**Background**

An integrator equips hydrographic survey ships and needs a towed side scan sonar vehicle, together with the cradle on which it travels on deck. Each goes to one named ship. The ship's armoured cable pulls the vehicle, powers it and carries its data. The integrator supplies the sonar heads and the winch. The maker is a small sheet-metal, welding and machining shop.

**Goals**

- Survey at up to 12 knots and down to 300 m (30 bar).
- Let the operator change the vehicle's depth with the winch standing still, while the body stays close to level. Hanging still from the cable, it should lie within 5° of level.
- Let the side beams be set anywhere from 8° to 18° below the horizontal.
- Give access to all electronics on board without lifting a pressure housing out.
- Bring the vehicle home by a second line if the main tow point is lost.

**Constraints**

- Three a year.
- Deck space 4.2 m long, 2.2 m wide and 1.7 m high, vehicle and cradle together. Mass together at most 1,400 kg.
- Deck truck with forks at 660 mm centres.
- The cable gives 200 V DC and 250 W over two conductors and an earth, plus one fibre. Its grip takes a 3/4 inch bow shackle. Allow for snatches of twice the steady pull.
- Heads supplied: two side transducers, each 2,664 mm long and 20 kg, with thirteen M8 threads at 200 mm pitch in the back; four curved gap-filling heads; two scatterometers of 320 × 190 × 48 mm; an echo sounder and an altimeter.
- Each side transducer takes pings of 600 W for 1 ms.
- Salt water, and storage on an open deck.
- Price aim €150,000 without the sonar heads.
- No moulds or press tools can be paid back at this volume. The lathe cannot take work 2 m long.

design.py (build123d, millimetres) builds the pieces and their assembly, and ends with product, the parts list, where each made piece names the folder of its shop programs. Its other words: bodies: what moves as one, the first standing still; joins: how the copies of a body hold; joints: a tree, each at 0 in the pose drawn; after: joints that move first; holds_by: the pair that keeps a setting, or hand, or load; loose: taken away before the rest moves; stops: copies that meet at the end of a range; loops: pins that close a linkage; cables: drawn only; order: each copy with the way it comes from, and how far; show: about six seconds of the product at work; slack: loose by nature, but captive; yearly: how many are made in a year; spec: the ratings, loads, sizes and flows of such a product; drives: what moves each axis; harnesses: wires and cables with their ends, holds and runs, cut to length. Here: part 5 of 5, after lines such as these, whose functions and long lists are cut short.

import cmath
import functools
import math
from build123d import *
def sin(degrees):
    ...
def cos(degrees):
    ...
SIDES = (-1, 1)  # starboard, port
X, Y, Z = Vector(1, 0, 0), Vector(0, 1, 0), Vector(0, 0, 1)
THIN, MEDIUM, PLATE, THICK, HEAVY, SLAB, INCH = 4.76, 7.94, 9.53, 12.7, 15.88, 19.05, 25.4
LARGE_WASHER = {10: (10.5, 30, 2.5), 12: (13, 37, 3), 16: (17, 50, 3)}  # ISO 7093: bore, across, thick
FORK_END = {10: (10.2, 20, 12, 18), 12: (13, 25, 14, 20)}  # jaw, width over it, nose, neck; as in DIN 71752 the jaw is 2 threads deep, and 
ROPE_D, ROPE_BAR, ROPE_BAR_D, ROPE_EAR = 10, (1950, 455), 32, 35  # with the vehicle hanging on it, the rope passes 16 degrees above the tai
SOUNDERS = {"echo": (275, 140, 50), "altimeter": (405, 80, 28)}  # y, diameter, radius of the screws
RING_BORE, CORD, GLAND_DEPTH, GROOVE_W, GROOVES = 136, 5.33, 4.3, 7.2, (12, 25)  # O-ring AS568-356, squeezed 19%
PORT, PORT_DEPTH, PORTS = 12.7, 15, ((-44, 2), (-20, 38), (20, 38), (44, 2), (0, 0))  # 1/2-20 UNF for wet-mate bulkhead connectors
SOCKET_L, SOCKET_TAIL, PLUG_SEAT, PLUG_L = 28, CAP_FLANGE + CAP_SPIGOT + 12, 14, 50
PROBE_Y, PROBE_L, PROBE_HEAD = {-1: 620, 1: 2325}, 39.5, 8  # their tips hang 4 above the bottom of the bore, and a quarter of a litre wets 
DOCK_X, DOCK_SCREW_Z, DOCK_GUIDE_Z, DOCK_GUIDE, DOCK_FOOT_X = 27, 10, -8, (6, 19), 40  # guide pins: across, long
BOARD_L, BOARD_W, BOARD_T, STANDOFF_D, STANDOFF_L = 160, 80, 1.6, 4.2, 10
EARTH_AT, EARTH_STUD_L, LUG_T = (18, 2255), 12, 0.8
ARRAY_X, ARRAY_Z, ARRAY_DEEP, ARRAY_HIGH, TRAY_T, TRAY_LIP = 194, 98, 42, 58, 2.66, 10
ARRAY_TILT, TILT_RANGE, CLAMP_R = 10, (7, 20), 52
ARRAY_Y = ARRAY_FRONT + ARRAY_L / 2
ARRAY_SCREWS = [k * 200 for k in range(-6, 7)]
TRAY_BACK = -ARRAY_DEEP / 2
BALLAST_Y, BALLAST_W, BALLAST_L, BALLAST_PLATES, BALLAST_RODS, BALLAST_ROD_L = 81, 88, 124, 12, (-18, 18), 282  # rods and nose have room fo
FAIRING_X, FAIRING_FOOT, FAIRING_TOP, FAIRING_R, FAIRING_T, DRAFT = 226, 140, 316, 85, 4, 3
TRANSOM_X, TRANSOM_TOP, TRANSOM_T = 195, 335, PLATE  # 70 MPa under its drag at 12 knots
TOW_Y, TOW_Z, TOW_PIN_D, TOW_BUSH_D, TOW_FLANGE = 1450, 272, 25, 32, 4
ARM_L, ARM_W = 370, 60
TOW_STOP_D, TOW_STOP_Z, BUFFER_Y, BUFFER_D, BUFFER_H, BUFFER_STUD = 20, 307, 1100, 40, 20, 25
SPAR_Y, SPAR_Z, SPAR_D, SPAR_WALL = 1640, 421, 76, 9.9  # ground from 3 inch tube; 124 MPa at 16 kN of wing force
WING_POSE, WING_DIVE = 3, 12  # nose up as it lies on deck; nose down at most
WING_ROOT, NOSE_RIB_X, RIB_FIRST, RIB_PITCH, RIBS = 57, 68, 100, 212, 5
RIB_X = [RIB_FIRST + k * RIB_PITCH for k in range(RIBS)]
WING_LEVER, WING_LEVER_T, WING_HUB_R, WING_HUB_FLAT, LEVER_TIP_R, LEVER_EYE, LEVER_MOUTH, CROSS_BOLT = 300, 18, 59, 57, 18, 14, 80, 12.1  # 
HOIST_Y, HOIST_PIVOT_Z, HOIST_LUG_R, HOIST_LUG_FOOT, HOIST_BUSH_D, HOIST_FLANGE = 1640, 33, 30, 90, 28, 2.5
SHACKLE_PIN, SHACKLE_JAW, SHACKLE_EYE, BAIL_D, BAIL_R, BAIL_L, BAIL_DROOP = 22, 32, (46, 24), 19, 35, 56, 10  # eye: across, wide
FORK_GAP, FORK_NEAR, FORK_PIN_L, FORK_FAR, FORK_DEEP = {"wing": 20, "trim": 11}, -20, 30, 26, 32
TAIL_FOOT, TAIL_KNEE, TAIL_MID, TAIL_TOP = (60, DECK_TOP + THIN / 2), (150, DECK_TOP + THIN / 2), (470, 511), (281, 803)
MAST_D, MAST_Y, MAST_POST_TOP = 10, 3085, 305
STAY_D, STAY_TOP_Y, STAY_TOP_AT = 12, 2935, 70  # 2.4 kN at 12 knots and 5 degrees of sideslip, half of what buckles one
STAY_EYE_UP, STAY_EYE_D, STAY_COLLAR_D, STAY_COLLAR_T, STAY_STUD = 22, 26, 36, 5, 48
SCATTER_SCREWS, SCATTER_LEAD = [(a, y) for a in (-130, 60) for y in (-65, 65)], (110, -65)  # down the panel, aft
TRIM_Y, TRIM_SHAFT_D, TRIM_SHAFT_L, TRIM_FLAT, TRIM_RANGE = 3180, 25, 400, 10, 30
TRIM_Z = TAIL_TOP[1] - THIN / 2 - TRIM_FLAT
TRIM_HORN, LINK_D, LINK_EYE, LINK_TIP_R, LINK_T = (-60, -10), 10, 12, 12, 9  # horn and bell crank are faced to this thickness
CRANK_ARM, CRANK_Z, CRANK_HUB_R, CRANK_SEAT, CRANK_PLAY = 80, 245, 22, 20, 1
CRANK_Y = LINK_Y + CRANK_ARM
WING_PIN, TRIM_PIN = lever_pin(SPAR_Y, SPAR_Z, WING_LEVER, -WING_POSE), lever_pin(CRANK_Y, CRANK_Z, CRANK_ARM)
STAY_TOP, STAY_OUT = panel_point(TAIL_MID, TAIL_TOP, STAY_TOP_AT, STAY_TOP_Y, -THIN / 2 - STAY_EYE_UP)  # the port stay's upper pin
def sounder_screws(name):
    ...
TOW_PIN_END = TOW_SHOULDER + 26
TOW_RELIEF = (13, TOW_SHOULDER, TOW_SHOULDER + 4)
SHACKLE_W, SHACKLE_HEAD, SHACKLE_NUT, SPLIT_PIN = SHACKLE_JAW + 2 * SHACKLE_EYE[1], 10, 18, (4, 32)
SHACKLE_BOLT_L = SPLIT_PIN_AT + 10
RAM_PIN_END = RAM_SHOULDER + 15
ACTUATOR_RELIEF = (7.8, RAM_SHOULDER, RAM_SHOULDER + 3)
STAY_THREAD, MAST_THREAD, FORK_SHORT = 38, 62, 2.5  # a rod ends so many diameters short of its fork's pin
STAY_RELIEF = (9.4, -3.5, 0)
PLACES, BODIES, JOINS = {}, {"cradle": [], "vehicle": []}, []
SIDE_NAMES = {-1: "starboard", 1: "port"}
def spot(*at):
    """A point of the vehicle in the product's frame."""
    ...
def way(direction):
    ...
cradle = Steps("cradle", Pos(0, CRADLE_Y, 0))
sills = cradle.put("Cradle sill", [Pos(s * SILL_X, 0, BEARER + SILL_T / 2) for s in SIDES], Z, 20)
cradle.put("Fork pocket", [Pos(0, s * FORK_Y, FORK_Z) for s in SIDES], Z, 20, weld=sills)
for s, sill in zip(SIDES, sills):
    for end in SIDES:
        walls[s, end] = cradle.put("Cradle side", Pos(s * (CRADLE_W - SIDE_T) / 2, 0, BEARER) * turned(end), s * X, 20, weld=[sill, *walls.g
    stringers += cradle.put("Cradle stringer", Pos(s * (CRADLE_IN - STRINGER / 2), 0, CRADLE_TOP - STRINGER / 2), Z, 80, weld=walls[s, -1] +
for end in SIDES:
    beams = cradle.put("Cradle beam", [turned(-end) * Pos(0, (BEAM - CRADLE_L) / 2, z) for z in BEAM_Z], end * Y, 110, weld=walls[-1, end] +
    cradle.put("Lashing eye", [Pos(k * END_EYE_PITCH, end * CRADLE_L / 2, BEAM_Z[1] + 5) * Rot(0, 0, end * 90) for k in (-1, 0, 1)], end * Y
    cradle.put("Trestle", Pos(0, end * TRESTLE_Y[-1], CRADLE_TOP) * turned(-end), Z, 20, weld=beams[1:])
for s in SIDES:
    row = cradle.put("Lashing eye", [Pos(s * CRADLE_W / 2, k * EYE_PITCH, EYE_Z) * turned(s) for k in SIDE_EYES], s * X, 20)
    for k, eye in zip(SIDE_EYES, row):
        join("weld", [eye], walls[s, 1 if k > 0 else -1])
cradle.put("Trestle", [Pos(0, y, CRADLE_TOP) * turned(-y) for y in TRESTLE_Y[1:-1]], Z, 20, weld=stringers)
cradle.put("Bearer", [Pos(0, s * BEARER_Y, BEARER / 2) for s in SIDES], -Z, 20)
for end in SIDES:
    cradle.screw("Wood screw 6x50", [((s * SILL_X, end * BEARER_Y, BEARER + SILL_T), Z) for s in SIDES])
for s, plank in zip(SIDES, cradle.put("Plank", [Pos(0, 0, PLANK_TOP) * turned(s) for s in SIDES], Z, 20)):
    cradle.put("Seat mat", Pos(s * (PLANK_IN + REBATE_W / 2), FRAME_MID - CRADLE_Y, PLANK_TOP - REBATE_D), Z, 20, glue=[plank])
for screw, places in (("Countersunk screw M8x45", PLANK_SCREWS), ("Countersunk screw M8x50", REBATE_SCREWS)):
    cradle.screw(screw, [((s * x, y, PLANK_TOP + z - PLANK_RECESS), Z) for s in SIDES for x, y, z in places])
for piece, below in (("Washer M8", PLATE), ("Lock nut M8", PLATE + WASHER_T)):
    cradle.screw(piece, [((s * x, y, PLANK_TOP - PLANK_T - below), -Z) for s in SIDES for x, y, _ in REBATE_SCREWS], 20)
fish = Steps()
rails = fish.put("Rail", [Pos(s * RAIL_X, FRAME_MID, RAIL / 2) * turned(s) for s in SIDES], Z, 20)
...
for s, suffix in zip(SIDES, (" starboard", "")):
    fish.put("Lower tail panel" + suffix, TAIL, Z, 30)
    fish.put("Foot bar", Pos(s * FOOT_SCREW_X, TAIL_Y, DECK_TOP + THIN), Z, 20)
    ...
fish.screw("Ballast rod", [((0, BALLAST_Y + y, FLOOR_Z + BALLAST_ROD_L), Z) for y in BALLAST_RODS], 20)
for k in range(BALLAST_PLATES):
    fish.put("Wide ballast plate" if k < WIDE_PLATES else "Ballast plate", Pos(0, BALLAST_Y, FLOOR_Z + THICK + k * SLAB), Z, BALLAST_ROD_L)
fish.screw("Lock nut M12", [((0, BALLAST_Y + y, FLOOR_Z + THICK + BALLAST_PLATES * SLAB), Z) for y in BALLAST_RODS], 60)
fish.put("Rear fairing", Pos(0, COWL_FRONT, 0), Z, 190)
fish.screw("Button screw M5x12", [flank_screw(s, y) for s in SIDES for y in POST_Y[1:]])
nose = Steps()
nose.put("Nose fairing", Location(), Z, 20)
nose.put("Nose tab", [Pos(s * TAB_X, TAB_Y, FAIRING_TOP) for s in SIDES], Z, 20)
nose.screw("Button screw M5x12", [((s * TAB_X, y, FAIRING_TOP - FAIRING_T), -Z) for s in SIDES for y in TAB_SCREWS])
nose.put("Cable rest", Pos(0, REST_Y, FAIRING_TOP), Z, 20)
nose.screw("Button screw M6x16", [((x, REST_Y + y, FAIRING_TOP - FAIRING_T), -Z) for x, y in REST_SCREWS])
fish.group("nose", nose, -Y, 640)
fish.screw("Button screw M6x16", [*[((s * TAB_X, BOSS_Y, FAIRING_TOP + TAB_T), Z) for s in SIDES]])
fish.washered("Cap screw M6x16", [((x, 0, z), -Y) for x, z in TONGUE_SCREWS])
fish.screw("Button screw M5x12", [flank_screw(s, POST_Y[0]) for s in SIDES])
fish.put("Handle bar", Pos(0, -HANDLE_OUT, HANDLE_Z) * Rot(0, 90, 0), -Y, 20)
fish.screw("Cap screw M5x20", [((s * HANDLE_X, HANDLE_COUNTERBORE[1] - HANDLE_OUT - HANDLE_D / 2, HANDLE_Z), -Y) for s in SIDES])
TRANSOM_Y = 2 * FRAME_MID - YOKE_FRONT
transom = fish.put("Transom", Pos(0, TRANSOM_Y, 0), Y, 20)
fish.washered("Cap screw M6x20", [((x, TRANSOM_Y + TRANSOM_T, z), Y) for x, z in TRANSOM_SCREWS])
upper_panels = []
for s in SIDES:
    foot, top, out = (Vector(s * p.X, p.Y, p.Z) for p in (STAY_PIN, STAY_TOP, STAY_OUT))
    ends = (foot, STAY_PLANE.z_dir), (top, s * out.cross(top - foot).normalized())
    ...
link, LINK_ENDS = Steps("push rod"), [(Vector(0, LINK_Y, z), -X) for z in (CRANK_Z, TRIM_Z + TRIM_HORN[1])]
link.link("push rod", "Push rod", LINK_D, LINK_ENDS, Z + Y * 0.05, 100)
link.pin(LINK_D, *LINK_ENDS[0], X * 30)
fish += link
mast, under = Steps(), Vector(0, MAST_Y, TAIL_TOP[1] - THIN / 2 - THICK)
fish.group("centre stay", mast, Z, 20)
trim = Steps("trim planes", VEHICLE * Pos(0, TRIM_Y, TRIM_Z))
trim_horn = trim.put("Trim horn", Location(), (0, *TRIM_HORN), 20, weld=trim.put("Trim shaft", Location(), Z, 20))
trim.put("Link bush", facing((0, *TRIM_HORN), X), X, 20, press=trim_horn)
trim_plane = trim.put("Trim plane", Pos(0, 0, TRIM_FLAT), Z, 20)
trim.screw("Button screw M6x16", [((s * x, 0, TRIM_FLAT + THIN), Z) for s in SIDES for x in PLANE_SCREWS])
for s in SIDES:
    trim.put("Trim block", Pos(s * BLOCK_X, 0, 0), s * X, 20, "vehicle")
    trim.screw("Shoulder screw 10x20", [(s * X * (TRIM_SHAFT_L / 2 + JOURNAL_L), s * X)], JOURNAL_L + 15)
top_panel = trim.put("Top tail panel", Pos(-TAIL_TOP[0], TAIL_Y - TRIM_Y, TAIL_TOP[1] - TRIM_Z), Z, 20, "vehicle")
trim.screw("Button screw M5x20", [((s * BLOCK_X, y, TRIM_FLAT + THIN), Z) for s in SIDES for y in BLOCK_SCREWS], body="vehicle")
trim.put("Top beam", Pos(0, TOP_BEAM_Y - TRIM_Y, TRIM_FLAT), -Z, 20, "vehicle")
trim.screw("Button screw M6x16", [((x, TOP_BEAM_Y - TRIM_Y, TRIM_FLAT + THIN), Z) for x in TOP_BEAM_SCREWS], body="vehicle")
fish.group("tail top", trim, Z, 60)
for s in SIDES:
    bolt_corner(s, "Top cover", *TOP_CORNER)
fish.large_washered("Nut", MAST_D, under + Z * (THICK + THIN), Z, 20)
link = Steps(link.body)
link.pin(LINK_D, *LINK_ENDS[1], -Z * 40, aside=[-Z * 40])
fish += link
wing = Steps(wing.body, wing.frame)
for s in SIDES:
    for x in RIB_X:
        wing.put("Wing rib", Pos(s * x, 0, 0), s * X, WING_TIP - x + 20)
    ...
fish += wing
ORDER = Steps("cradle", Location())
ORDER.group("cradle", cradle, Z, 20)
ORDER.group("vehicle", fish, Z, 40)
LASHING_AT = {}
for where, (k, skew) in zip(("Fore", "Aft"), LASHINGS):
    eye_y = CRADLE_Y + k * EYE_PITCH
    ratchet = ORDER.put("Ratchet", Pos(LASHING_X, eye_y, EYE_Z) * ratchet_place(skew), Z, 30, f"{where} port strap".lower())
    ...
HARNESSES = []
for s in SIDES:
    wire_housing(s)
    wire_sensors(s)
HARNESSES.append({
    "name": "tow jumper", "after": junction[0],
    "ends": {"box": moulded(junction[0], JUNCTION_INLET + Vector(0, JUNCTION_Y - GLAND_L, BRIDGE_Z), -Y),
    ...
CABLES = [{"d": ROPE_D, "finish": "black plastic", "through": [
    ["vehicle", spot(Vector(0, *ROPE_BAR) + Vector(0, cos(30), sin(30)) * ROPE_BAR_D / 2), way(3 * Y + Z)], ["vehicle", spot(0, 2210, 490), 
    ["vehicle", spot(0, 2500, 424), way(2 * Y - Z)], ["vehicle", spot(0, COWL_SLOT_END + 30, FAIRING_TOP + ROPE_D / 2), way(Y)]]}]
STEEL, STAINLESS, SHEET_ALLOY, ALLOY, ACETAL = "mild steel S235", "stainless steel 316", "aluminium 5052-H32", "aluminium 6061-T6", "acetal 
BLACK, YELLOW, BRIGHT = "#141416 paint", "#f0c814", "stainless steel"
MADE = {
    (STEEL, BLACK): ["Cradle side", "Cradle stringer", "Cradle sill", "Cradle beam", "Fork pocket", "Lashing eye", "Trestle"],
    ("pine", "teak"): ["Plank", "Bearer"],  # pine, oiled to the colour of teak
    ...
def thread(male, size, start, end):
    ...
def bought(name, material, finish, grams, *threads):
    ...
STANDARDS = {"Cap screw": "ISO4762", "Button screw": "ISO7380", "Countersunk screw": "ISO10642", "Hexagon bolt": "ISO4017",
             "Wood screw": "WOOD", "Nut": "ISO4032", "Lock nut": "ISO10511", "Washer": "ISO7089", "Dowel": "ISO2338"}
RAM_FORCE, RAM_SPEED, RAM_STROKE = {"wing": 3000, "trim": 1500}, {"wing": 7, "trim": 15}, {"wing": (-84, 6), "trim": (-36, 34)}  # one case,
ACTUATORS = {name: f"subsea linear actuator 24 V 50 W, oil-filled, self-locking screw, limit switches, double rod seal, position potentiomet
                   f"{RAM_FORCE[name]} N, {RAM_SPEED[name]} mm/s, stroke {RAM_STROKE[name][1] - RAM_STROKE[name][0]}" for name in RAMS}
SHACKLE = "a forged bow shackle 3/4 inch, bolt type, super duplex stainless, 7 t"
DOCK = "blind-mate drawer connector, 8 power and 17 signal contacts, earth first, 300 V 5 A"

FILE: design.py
LASHING = "ratchet strap, polyester webbing band 25 mm, with wire hooks"
BEACON_UNIT = "acoustic positioning beacon, directional, self-contained"
PIECES = {
    **{name: {"folder": name.lower().replace(" ", "_"), "material": material, "finish": finish} for (material, finish), names in MADE.items() for name in names},
    **{name: {"bought": f"{STANDARDS[kind]} {size}", "material": STAINLESS, "finish": BRIGHT} for name in PLACES for kind, _, size in [name.rpartition(" ")] if kind in STANDARDS},
    "Standoff": {"bought": f"STANDOFF M3x{STANDOFF_L}"},
    "Ballast rod": {"bought": f"ROD M12x{BALLAST_ROD_L}", "material": STAINLESS, "finish": BRIGHT},
    "Earth stud": {"bought": f"STUD M4x{EARTH_STUD_L}"},
    "O ring": {"bought": f"ORING {RING_BORE}x{CORD}", "material": "rubber NBR", "finish": "black rubber"},
    "Shoulder screw 10x12": bought("shoulder screw 10 x 12, M8, A4", STAINLESS, BRIGHT, 22, thread(True, 8, (0, 0, -12), (0, 0, -25))),
    "Shoulder screw 12x30": bought("shoulder screw 12 x 30, M10, A4", STAINLESS, BRIGHT, 52, thread(True, 10, (0, 0, -30), (0, 0, -46))),
    "Shoulder screw 12x25": bought("shoulder screw 12 x 25, M10, A4", STAINLESS, BRIGHT, 47, thread(True, 10, (0, 0, -25), (0, 0, -41))),
    "Shoulder screw 10x20": bought("shoulder screw 10 x 20, M8, A4", STAINLESS, BRIGHT, 27, thread(True, 8, (0, 0, -20), (0, 0, -33))),

    **{f"Fork end M{size}": bought(f"fork end M{size}, jaw {FORK_END[size][0]:.0f}, pin {size}, A4", STAINLESS, BRIGHT, grams, thread(False, size, (0, 0, 4 * size), (0, 0, 2 * size)))
       for size, grams in ((LINK_D, 74), (STAY_D, 125))},
    **{f"Large washer M{size}": bought(f"large washer ISO 7093 M{size}, A4", STAINLESS, BRIGHT, grams) for size, grams in zip(LARGE_WASHER, (12, 22, 41))},
    "Rivet 4x6": {"bought": "RIVET 4x6", "material": SHEET_ALLOY, "finish": "aluminium"},
    "Crank bush": bought("plain bush 12 x 14 x 8, plastic", "filled pa6 with solid lubricant", "dark grey plastic", 0.5),
    "Link bush": bought("plain bush 10 x 12 x 8, plastic", "filled pa6 with solid lubricant", "dark grey plastic", 0.4),
    "Lever bush": bought("plain bush 12 x 14 x 15, plastic", "filled pa6 with solid lubricant", "dark grey plastic", 1),
    "Rubber stop": bought("rubber bump stop 40 x 20, stud M10 x 25, A4", "rubber CR", "black rubber", 60, thread(True, 10, (0, 0, 0), (0, 0, -BUFFER_STUD))),
    "Tube band": bought("T-bolt band clamp, 19 wide, A4", STAINLESS, BRIGHT, 130),
    "Hose clamp": bought("worm-drive hose clamp band, 13 wide, A4", STAINLESS, BRIGHT, 35),
    "Anode": bought("zinc disc anode 70 x 20", "zinc", "zinc", 430),
    "Bar anode": bought("zinc bar anode 160 x 25 x 12", "zinc", "zinc", 270),
    "Shackle bow": bought("bow of " + SHACKLE, "stainless steel", "#c8404a paint", 800),
    "Shackle bolt": bought("bolt of " + SHACKLE, "stainless steel", BRIGHT, 380, thread(True, SHACKLE_PIN, (0, 0, 2 - SHACKLE_W), (0, 0, -SHACKLE_BOLT_L))),
    "Shackle nut": bought("nut of " + SHACKLE, "stainless steel", BRIGHT, 70, thread(False, SHACKLE_PIN, (0, 0, 0), (0, 0, SHACKLE_NUT))),
    "Split pin": bought("split pin ISO1234 4 x 32, A4", STAINLESS, BRIGHT, 3.5),
    "Strake cord": bought("braided polyester cord 3 mm", "polyester cord", "black plastic", 4),
    "Beacon": bought(BEACON_UNIT, "aluminium", "#e6d028 paint", 3400),
    "Beacon face": bought(BEACON_UNIT, "polyurethane", "#38383c plastic", 50),
    **{socket: bought(f"wet-mate bulkhead connector, shell {shell}, {ways} ways, 300 V 5 A, 1/2-20 UNF, with face seal and leads", STAINLESS, BRIGHT, 70,
                      thread(True, PORT, (0, 0, 0), (0, 0, -PORT)), thread(True, shell, (0, 0, PLUG_SEAT), (0, 0, SOCKET_L))) for socket, _, ways, shell in CONNECTORS.values()},
    **{plug: bought(f"wet-mate cable plug, shell {shell}, {ways} ways, keyed, with locking sleeve", "acetal", "black plastic", 30,
                    thread(False, shell, (0, 0, 0), (0, 0, SOCKET_L - PLUG_SEAT))) for _, plug, ways, shell in CONNECTORS.values()},
    "Leak probe": bought("leak probe, two electrodes on an insulated stem, M5, with leads", "acetal", "white plastic", 4, thread(True, 5, (0, 0, 0), (0, 0, -PROBE_HEAD))),
    "Tow connector": bought("wet-mate hybrid inlet socket for the tow cable, one fibre, 2 pins and earth, 300 V 5 A, with cap", STAINLESS, "black plastic", 240),
    "Purge plug": bought("screw plug 1/2-20 UNF with face seal", STAINLESS, BRIGHT, 35, thread(True, PORT, (0, 0, 0), (0, 0, -PORT))),
    "Relief valve": bought("pressure relief valve for subsea housings, opens at 0.7 bar, with purge port, 1/2-20 UNF, with face seal", STAINLESS, BRIGHT, 45, thread(True, PORT, (0, 0, 0), (0, 0, -PORT))),
    "Dock plug": bought(DOCK + ", plug with guide pins", "PBT-GF30", "#2c5aa8 plastic", 70),
    "Dock socket": bought(DOCK + ", floating socket", "PBT-GF30", "#2c5aa8 plastic", 45, *[thread(False, 4, (s * DOCK_X, 0, DOCK_SCREW_Z), (s * DOCK_X, -10, DOCK_SCREW_Z)) for s in SIDES]),
    "Junction box": bought("oil-filled fibre junction box with media converter, 200 V", "acetal", "#2c5aa8 plastic", 1100),
    "Power converter": bought("DC/DC converter 200 V to 24 V, 200 W, fused, with bleed resistor", "aluminium", "black paint", 380),
    "Telemetry modem": bought("telemetry modem 24 V 4 W, RS-485", "aluminium", "aluminium", 260),
    "Compass": bought("heading, pitch and roll sensor 12 V 0.5 W, RS-485", "aluminium", "#d06018 paint", 90),
    "Side transducer": bought("side scan transducer 180 kHz, projector tuned to 50 ohm, and 8 receive sections with 12 V preamplifiers, potted on a steel backing", "polyurethane", "#1c1c1e plastic", 20000,
                              *[thread(False, 8, (TRAY_BACK + TRAY_T, y, 0), (TRAY_BACK + TRAY_T + 12, y, 0)) for y in ARRAY_SCREWS]),
    "Curved transducer": bought("curved gap-filling sonar head 24 V 6 W, RS-485, with trigger input, potted", "polyurethane", "#241c20 plastic", 2200),
    **{piece: bought(name, "polyurethane", "black plastic", grams,
                     *[thread(False, 6, (x, y - SOUNDERS[key][0], 0), (x, y - SOUNDERS[key][0], -14)) for x, y in sounder_screws(key)])
       for piece, key, name, grams in (("Echo sounder", "echo", "echo sounder 38 kHz, 24 V 8 W, RS-485, with trigger input", 2200),
                                       ("Altimeter", "altimeter", "altimeter with depth sensor, 24 V 3 W, RS-485, with trigger input", 600))},
    **{piece: bought(f"acoustic scatterometer, {SIDE_NAMES[s]}, 24 V 6 W, RS-485, with trigger input", "polyurethane", "#1c1c1e plastic", 5500,
                     *[thread(False, 8, (s * down, aft, 0), (s * down, aft, 14)) for down, aft in SCATTER_SCREWS])
       for s, piece in zip(SIDES, ("Scatterometer starboard", "Scatterometer"))},
    **{name.title() + " actuator": bought(unit, STAINLESS, BRIGHT, 2300) for name, unit in ACTUATORS.items()},
    **{name.title() + " actuator rod": bought(unit, STAINLESS, BRIGHT, 800, thread(False, 10, (FORK_NEAR + FORK_PIN_L, 0, 0), (FORK_FAR, 0, 0))) for name, unit in ACTUATORS.items()},
    **{name: bought(LASHING, "webbing", "black plastic", 150) for name in LASHING_AT},
    "Ratchet": bought(LASHING, "mild steel", "blackened steel", 300),
}
for name in ("Tube band", "Hose clamp", "Strake cord", *LASHING_AT):
    PIECES[name]["flexible"] = True
PIECES["Tow pin"]["threads"] = [thread(True, 16, (0, 0, TOW_RELIEF[2]), (0, 0, TOW_PIN_END))]
PIECES["Actuator pin"]["threads"] = [thread(True, 10, (0, 0, ACTUATOR_RELIEF[2]), (0, 0, RAM_PIN_END))]
PIECES["Stay eye"]["threads"] = [thread(True, STAY_D, (0, 0, STAY_RELIEF[1]), (0, 0, -STAY_STUD))]
PIECES["Centre stay"]["threads"] = [thread(True, MAST_D, (0, 0, MAST_THREAD), (0, 0, 0))]
PIECES["Ballast shelf"]["threads"] = [thread(False, 12, (0, y, THICK), (0, y, 0)) for y in BALLAST_RODS]
PIECES["Bridge"]["threads"] = [thread(False, MAST_D, (0, 0, THICK), (0, 0, 0))]

CAST_OFF, LIFT = 100, 500
TOW_PULL, ARM_PULL, WING_FORCE, DEPTH_BAR = 21000, 17000, 16000, 30  # estimates for 12 knots with the wing full down, and for 300 m
SNATCH, TAIL_SWAY, TRIM_FORCE, TRANSOM_DRAG = 2, 2400, 4400, 1750  # the factor for a seaway; newtons at 5 degrees of sideslip, at full trim, and in full flow
PLANE_FORCE, ROPE_LEAD = 1600, 37  # the trim plane's own share; the rope's angle to the body when the vehicle hangs on it
UNLASHED = {name.lower(): CAST_OFF for name in LASHING_AT}
WING_TRAVEL = WING_POSE + WING_DIVE
TILTS = [SIDE_NAMES[s] + " array tilt" for s in SIDES]
# Actuator, joint, the body that it pushes and where, and the lever that it works on: at the worse end of the range, and level
RAM_USES = (("wing", "wing incidence", "wing", WING_PIN, WING_LEVER * cos(WING_DIVE), WING_LEVER),
            ("trim", "tail trim", "trim lever", TRIM_PIN, TRIM_HORN[1] * sin(TRIM_RANGE) - TRIM_HORN[0] * cos(TRIM_RANGE), -TRIM_HORN[0]))

product = {
    "name": "Towed long-range side scan sonar on its cradle",
    "yearly": 3,
    "pieces": PIECES,
    "bodies": BODIES,
    "joins": JOINS,
    "joints": [
        *[{"name": name.lower(), "type": "hinge", "on": "cradle", "moves": name.lower(), "at": at, "axis": [0, s, 0], "slack": True, "holds_by": "hand"}
          for name, (s, at) in LASHING_AT.items()],
        # The ship's winch lifts the vehicle off the planks, where it only lies
        {"name": "launch", "type": "slide", "on": "cradle", "moves": "vehicle", "at": spot(0, HOIST_Y, 0), "axis": [0, 0, 1], "range": [0, LIFT], "loose": True,
         "after": UNLASHED},
        # The cable's grip hangs in the shackle, over the centre of weight
        {"name": "bail", "type": "hinge", "on": "vehicle", "moves": "bail", "at": spot(HOIST), "axis": [-1, 0, 0], "slack": True, "holds_by": "load"},
        # A slack strop from the grip lifts the arm, which only guides the cable's lead clear of the wing
        {"name": "tow arm", "type": "hinge", "on": "vehicle", "moves": "tow arm", "at": spot(0, TOW_Y, TOW_Z), "axis": [-1, 0, 0], "range": [0, 90], "holds_by": "load", "after": UNLASHED},
        {"name": "wing incidence", "type": "hinge", "on": "vehicle", "moves": "wing", "at": spot(0, SPAR_Y, SPAR_Z), "axis": [1, 0, 0], "range": [0, WING_TRAVEL]},
        {"name": "tail trim", "type": "hinge", "on": "vehicle", "moves": "trim planes", "at": spot(0, TRIM_Y, TRIM_Z), "axis": [1, 0, 0], "range": [-TRIM_RANGE, TRIM_RANGE]},
        {"name": "trim lever", "type": "hinge", "on": "vehicle", "moves": "trim lever", "at": spot(0, CRANK_Y, CRANK_Z), "axis": [1, 0, 0]},
        {"name": "push rod", "type": "hinge", "on": "trim lever", "moves": "push rod", "at": spot(LINK_ENDS[0][0]), "axis": [1, 0, 0]},
        *[{"name": name, "type": "hinge", "on": "vehicle", "moves": SIDE_NAMES[s] + " array", "at": spot(s * ARRAY_X, ARRAY_Y, ARRAY_Z), "axis": [0, s, 0],
           "range": [tilt - ARRAY_TILT for tilt in TILT_RANGE], "holds_by": [*array_clamps[s], end_frames[0]]} for s, name in zip(SIDES, TILTS)],
        *[joint for name, _, _, pin, _, _ in RAM_USES for joint in (
            {"name": name + " actuator swing", "type": "hinge", "on": "vehicle", "moves": name + " actuator", "at": spot(RAMS[name].origin), "axis": [1, 0, 0]},
            {"name": name + " actuator stroke", "type": "slide", "on": name + " actuator", "moves": name + " rod", "at": spot(0, *pin), "axis": way(-RAMS[name].y_dir), "range": RAM_STROKE[name]})],
    ],
    "loops": [*[{"between": [name + " rod", body], "at": spot(0, *pin), "axis": [1, 0, 0]} for name, _, body, pin, _, _ in RAM_USES],
              {"between": ["push rod", "trim planes"], "at": spot(LINK_ENDS[1][0]), "axis": [1, 0, 0]}],
    "stops": [{"joint": "tow arm", "at": 0, "between": tow_arm + rubber_stop}, {"joint": "tow arm", "at": 90, "between": tow_arm + tow_stop},
              *[{"joint": name, "at": tilt - ARRAY_TILT, "between": [*array_clamps[s], end_frames[0]]} for s, name in zip(SIDES, TILTS) for tilt in TILT_RANGE]],
    "drives": [{"joint": joint, "by": ram_copies[name], "rated": RAM_FORCE[name] * least // 1050, "peak": RAM_FORCE[name] * least // 1050,
                "speed": round(math.degrees(RAM_SPEED[name] / lever), 1), "brake": True} for name, joint, _, _, least, lever in RAM_USES],
    "order": ORDER,
    "harnesses": HARNESSES,
    # Rails, in each housing: 200 V DC, 1 A from the ship through tow cable, junction box and link; 24 V, 8 A from the power converter;
    # 12 V, 0.3 A from the supply board, and 0.1 A on the transmitter and receiver boards; 3.3 V, 0.1 A on the control and receiver boards.
    # Actuators (24 V, 2.1 A; wing from starboard, trim from port): H-bridge and position input of the control board, by the actuator cable.
    # Side arrays: transmitter board (173 V, 600 W in pings) by the projector cable; receiver board by the array cable.
    # Curved arrays, sounders and scatterometers: fused 24 V, RS-485 and the sync pair, each by its cable.
    # Sync: the starboard control board times every ping, on a pair that reaches all heads and, by both links and the junction box, the port housing.
    # Earth: the cable's armour, by a core of jumper and link to a stud on each chassis, and on through cap, tube and bands to the frame.
    # Compass, humidity sensor and aft leak probe: control board; fore leak probe: receiver board. The stop button and the fuse are on the ship's unit, and cut the 200 V.
    "cables": CABLES,
    "show": [{"move": UNLASHED, "seconds": 0.8},
             {"move": {"tow arm": 90, "bail": 90 + BAIL_DROOP, **{name: TILT_RANGE[1] - ARRAY_TILT for name in TILTS}}, "seconds": 1},
             {"move": {"launch": LIFT}, "seconds": 1.2},
             {"move": {"tow arm": 65, "bail": 75, "wing incidence": WING_TRAVEL, "tail trim": TRIM_RANGE}, "seconds": 1.5},
             {"move": {"tow arm": 45, "bail": 55, "wing incidence": WING_POSE, "tail trim": -TRIM_RANGE}, "seconds": 1.5},
             {"move": {"tow arm": 60, "bail": 70, "wing incidence": 10, "tail trim": 0}, "seconds": 1}],
    "spec": {"grams": 1075000, "volts": 200, "watts": 250, "ip": 68,
             "loads": [{"on": tow_lug[0], "newtons": SNATCH * TOW_PULL, "way": way(3 * Z - Y), "at": spot(HOIST)},
                       {"on": tow_arm[0], "newtons": ARM_PULL, "way": [0, -1, 0], "at": spot(0, TOW_Y - ARM_L, TOW_Z)},
                       *[{"on": "Wing spar-1", "newtons": WING_FORCE / 2, "way": [0, 0, -1], "at": spot(s * RIB_X[RIBS // 2], SPAR_Y, SPAR_Z)} for s in SIDES],
                       *[{"on": rope_bar[0], "newtons": SNATCH * TOW_PULL, "way": way((0, cos(lead), sin(lead))), "at": spot(0, *ROPE_BAR)} for lead in (90, ROPE_LEAD)],
                       {"on": upper_panels[1], "newtons": TAIL_SWAY, "way": [1, 0, 0], "at": spot(STAY_TOP + STAY_OUT * STAY_EYE_UP)},
                       {"on": top_panel[0], "newtons": TRIM_FORCE, "way": [0, 0, -1], "at": spot(0, MAST_Y, TAIL_TOP[1])},
                       {"on": trim_plane[0], "newtons": PLANE_FORCE, "way": [0, 0, -1], "at": spot(0, TRIM_Y + TRIM_SHAFT_D, TAIL_TOP[1])},
                       {"on": transom[0], "newtons": TRANSOM_DRAG, "way": [0, 1, 0], "at": spot(0, TRANSOM_Y, (FAIRING_FOOT + TRANSOM_TOP) / 2)},
                       {"in": tube[0], "bar": DEPTH_BAR}]},
}
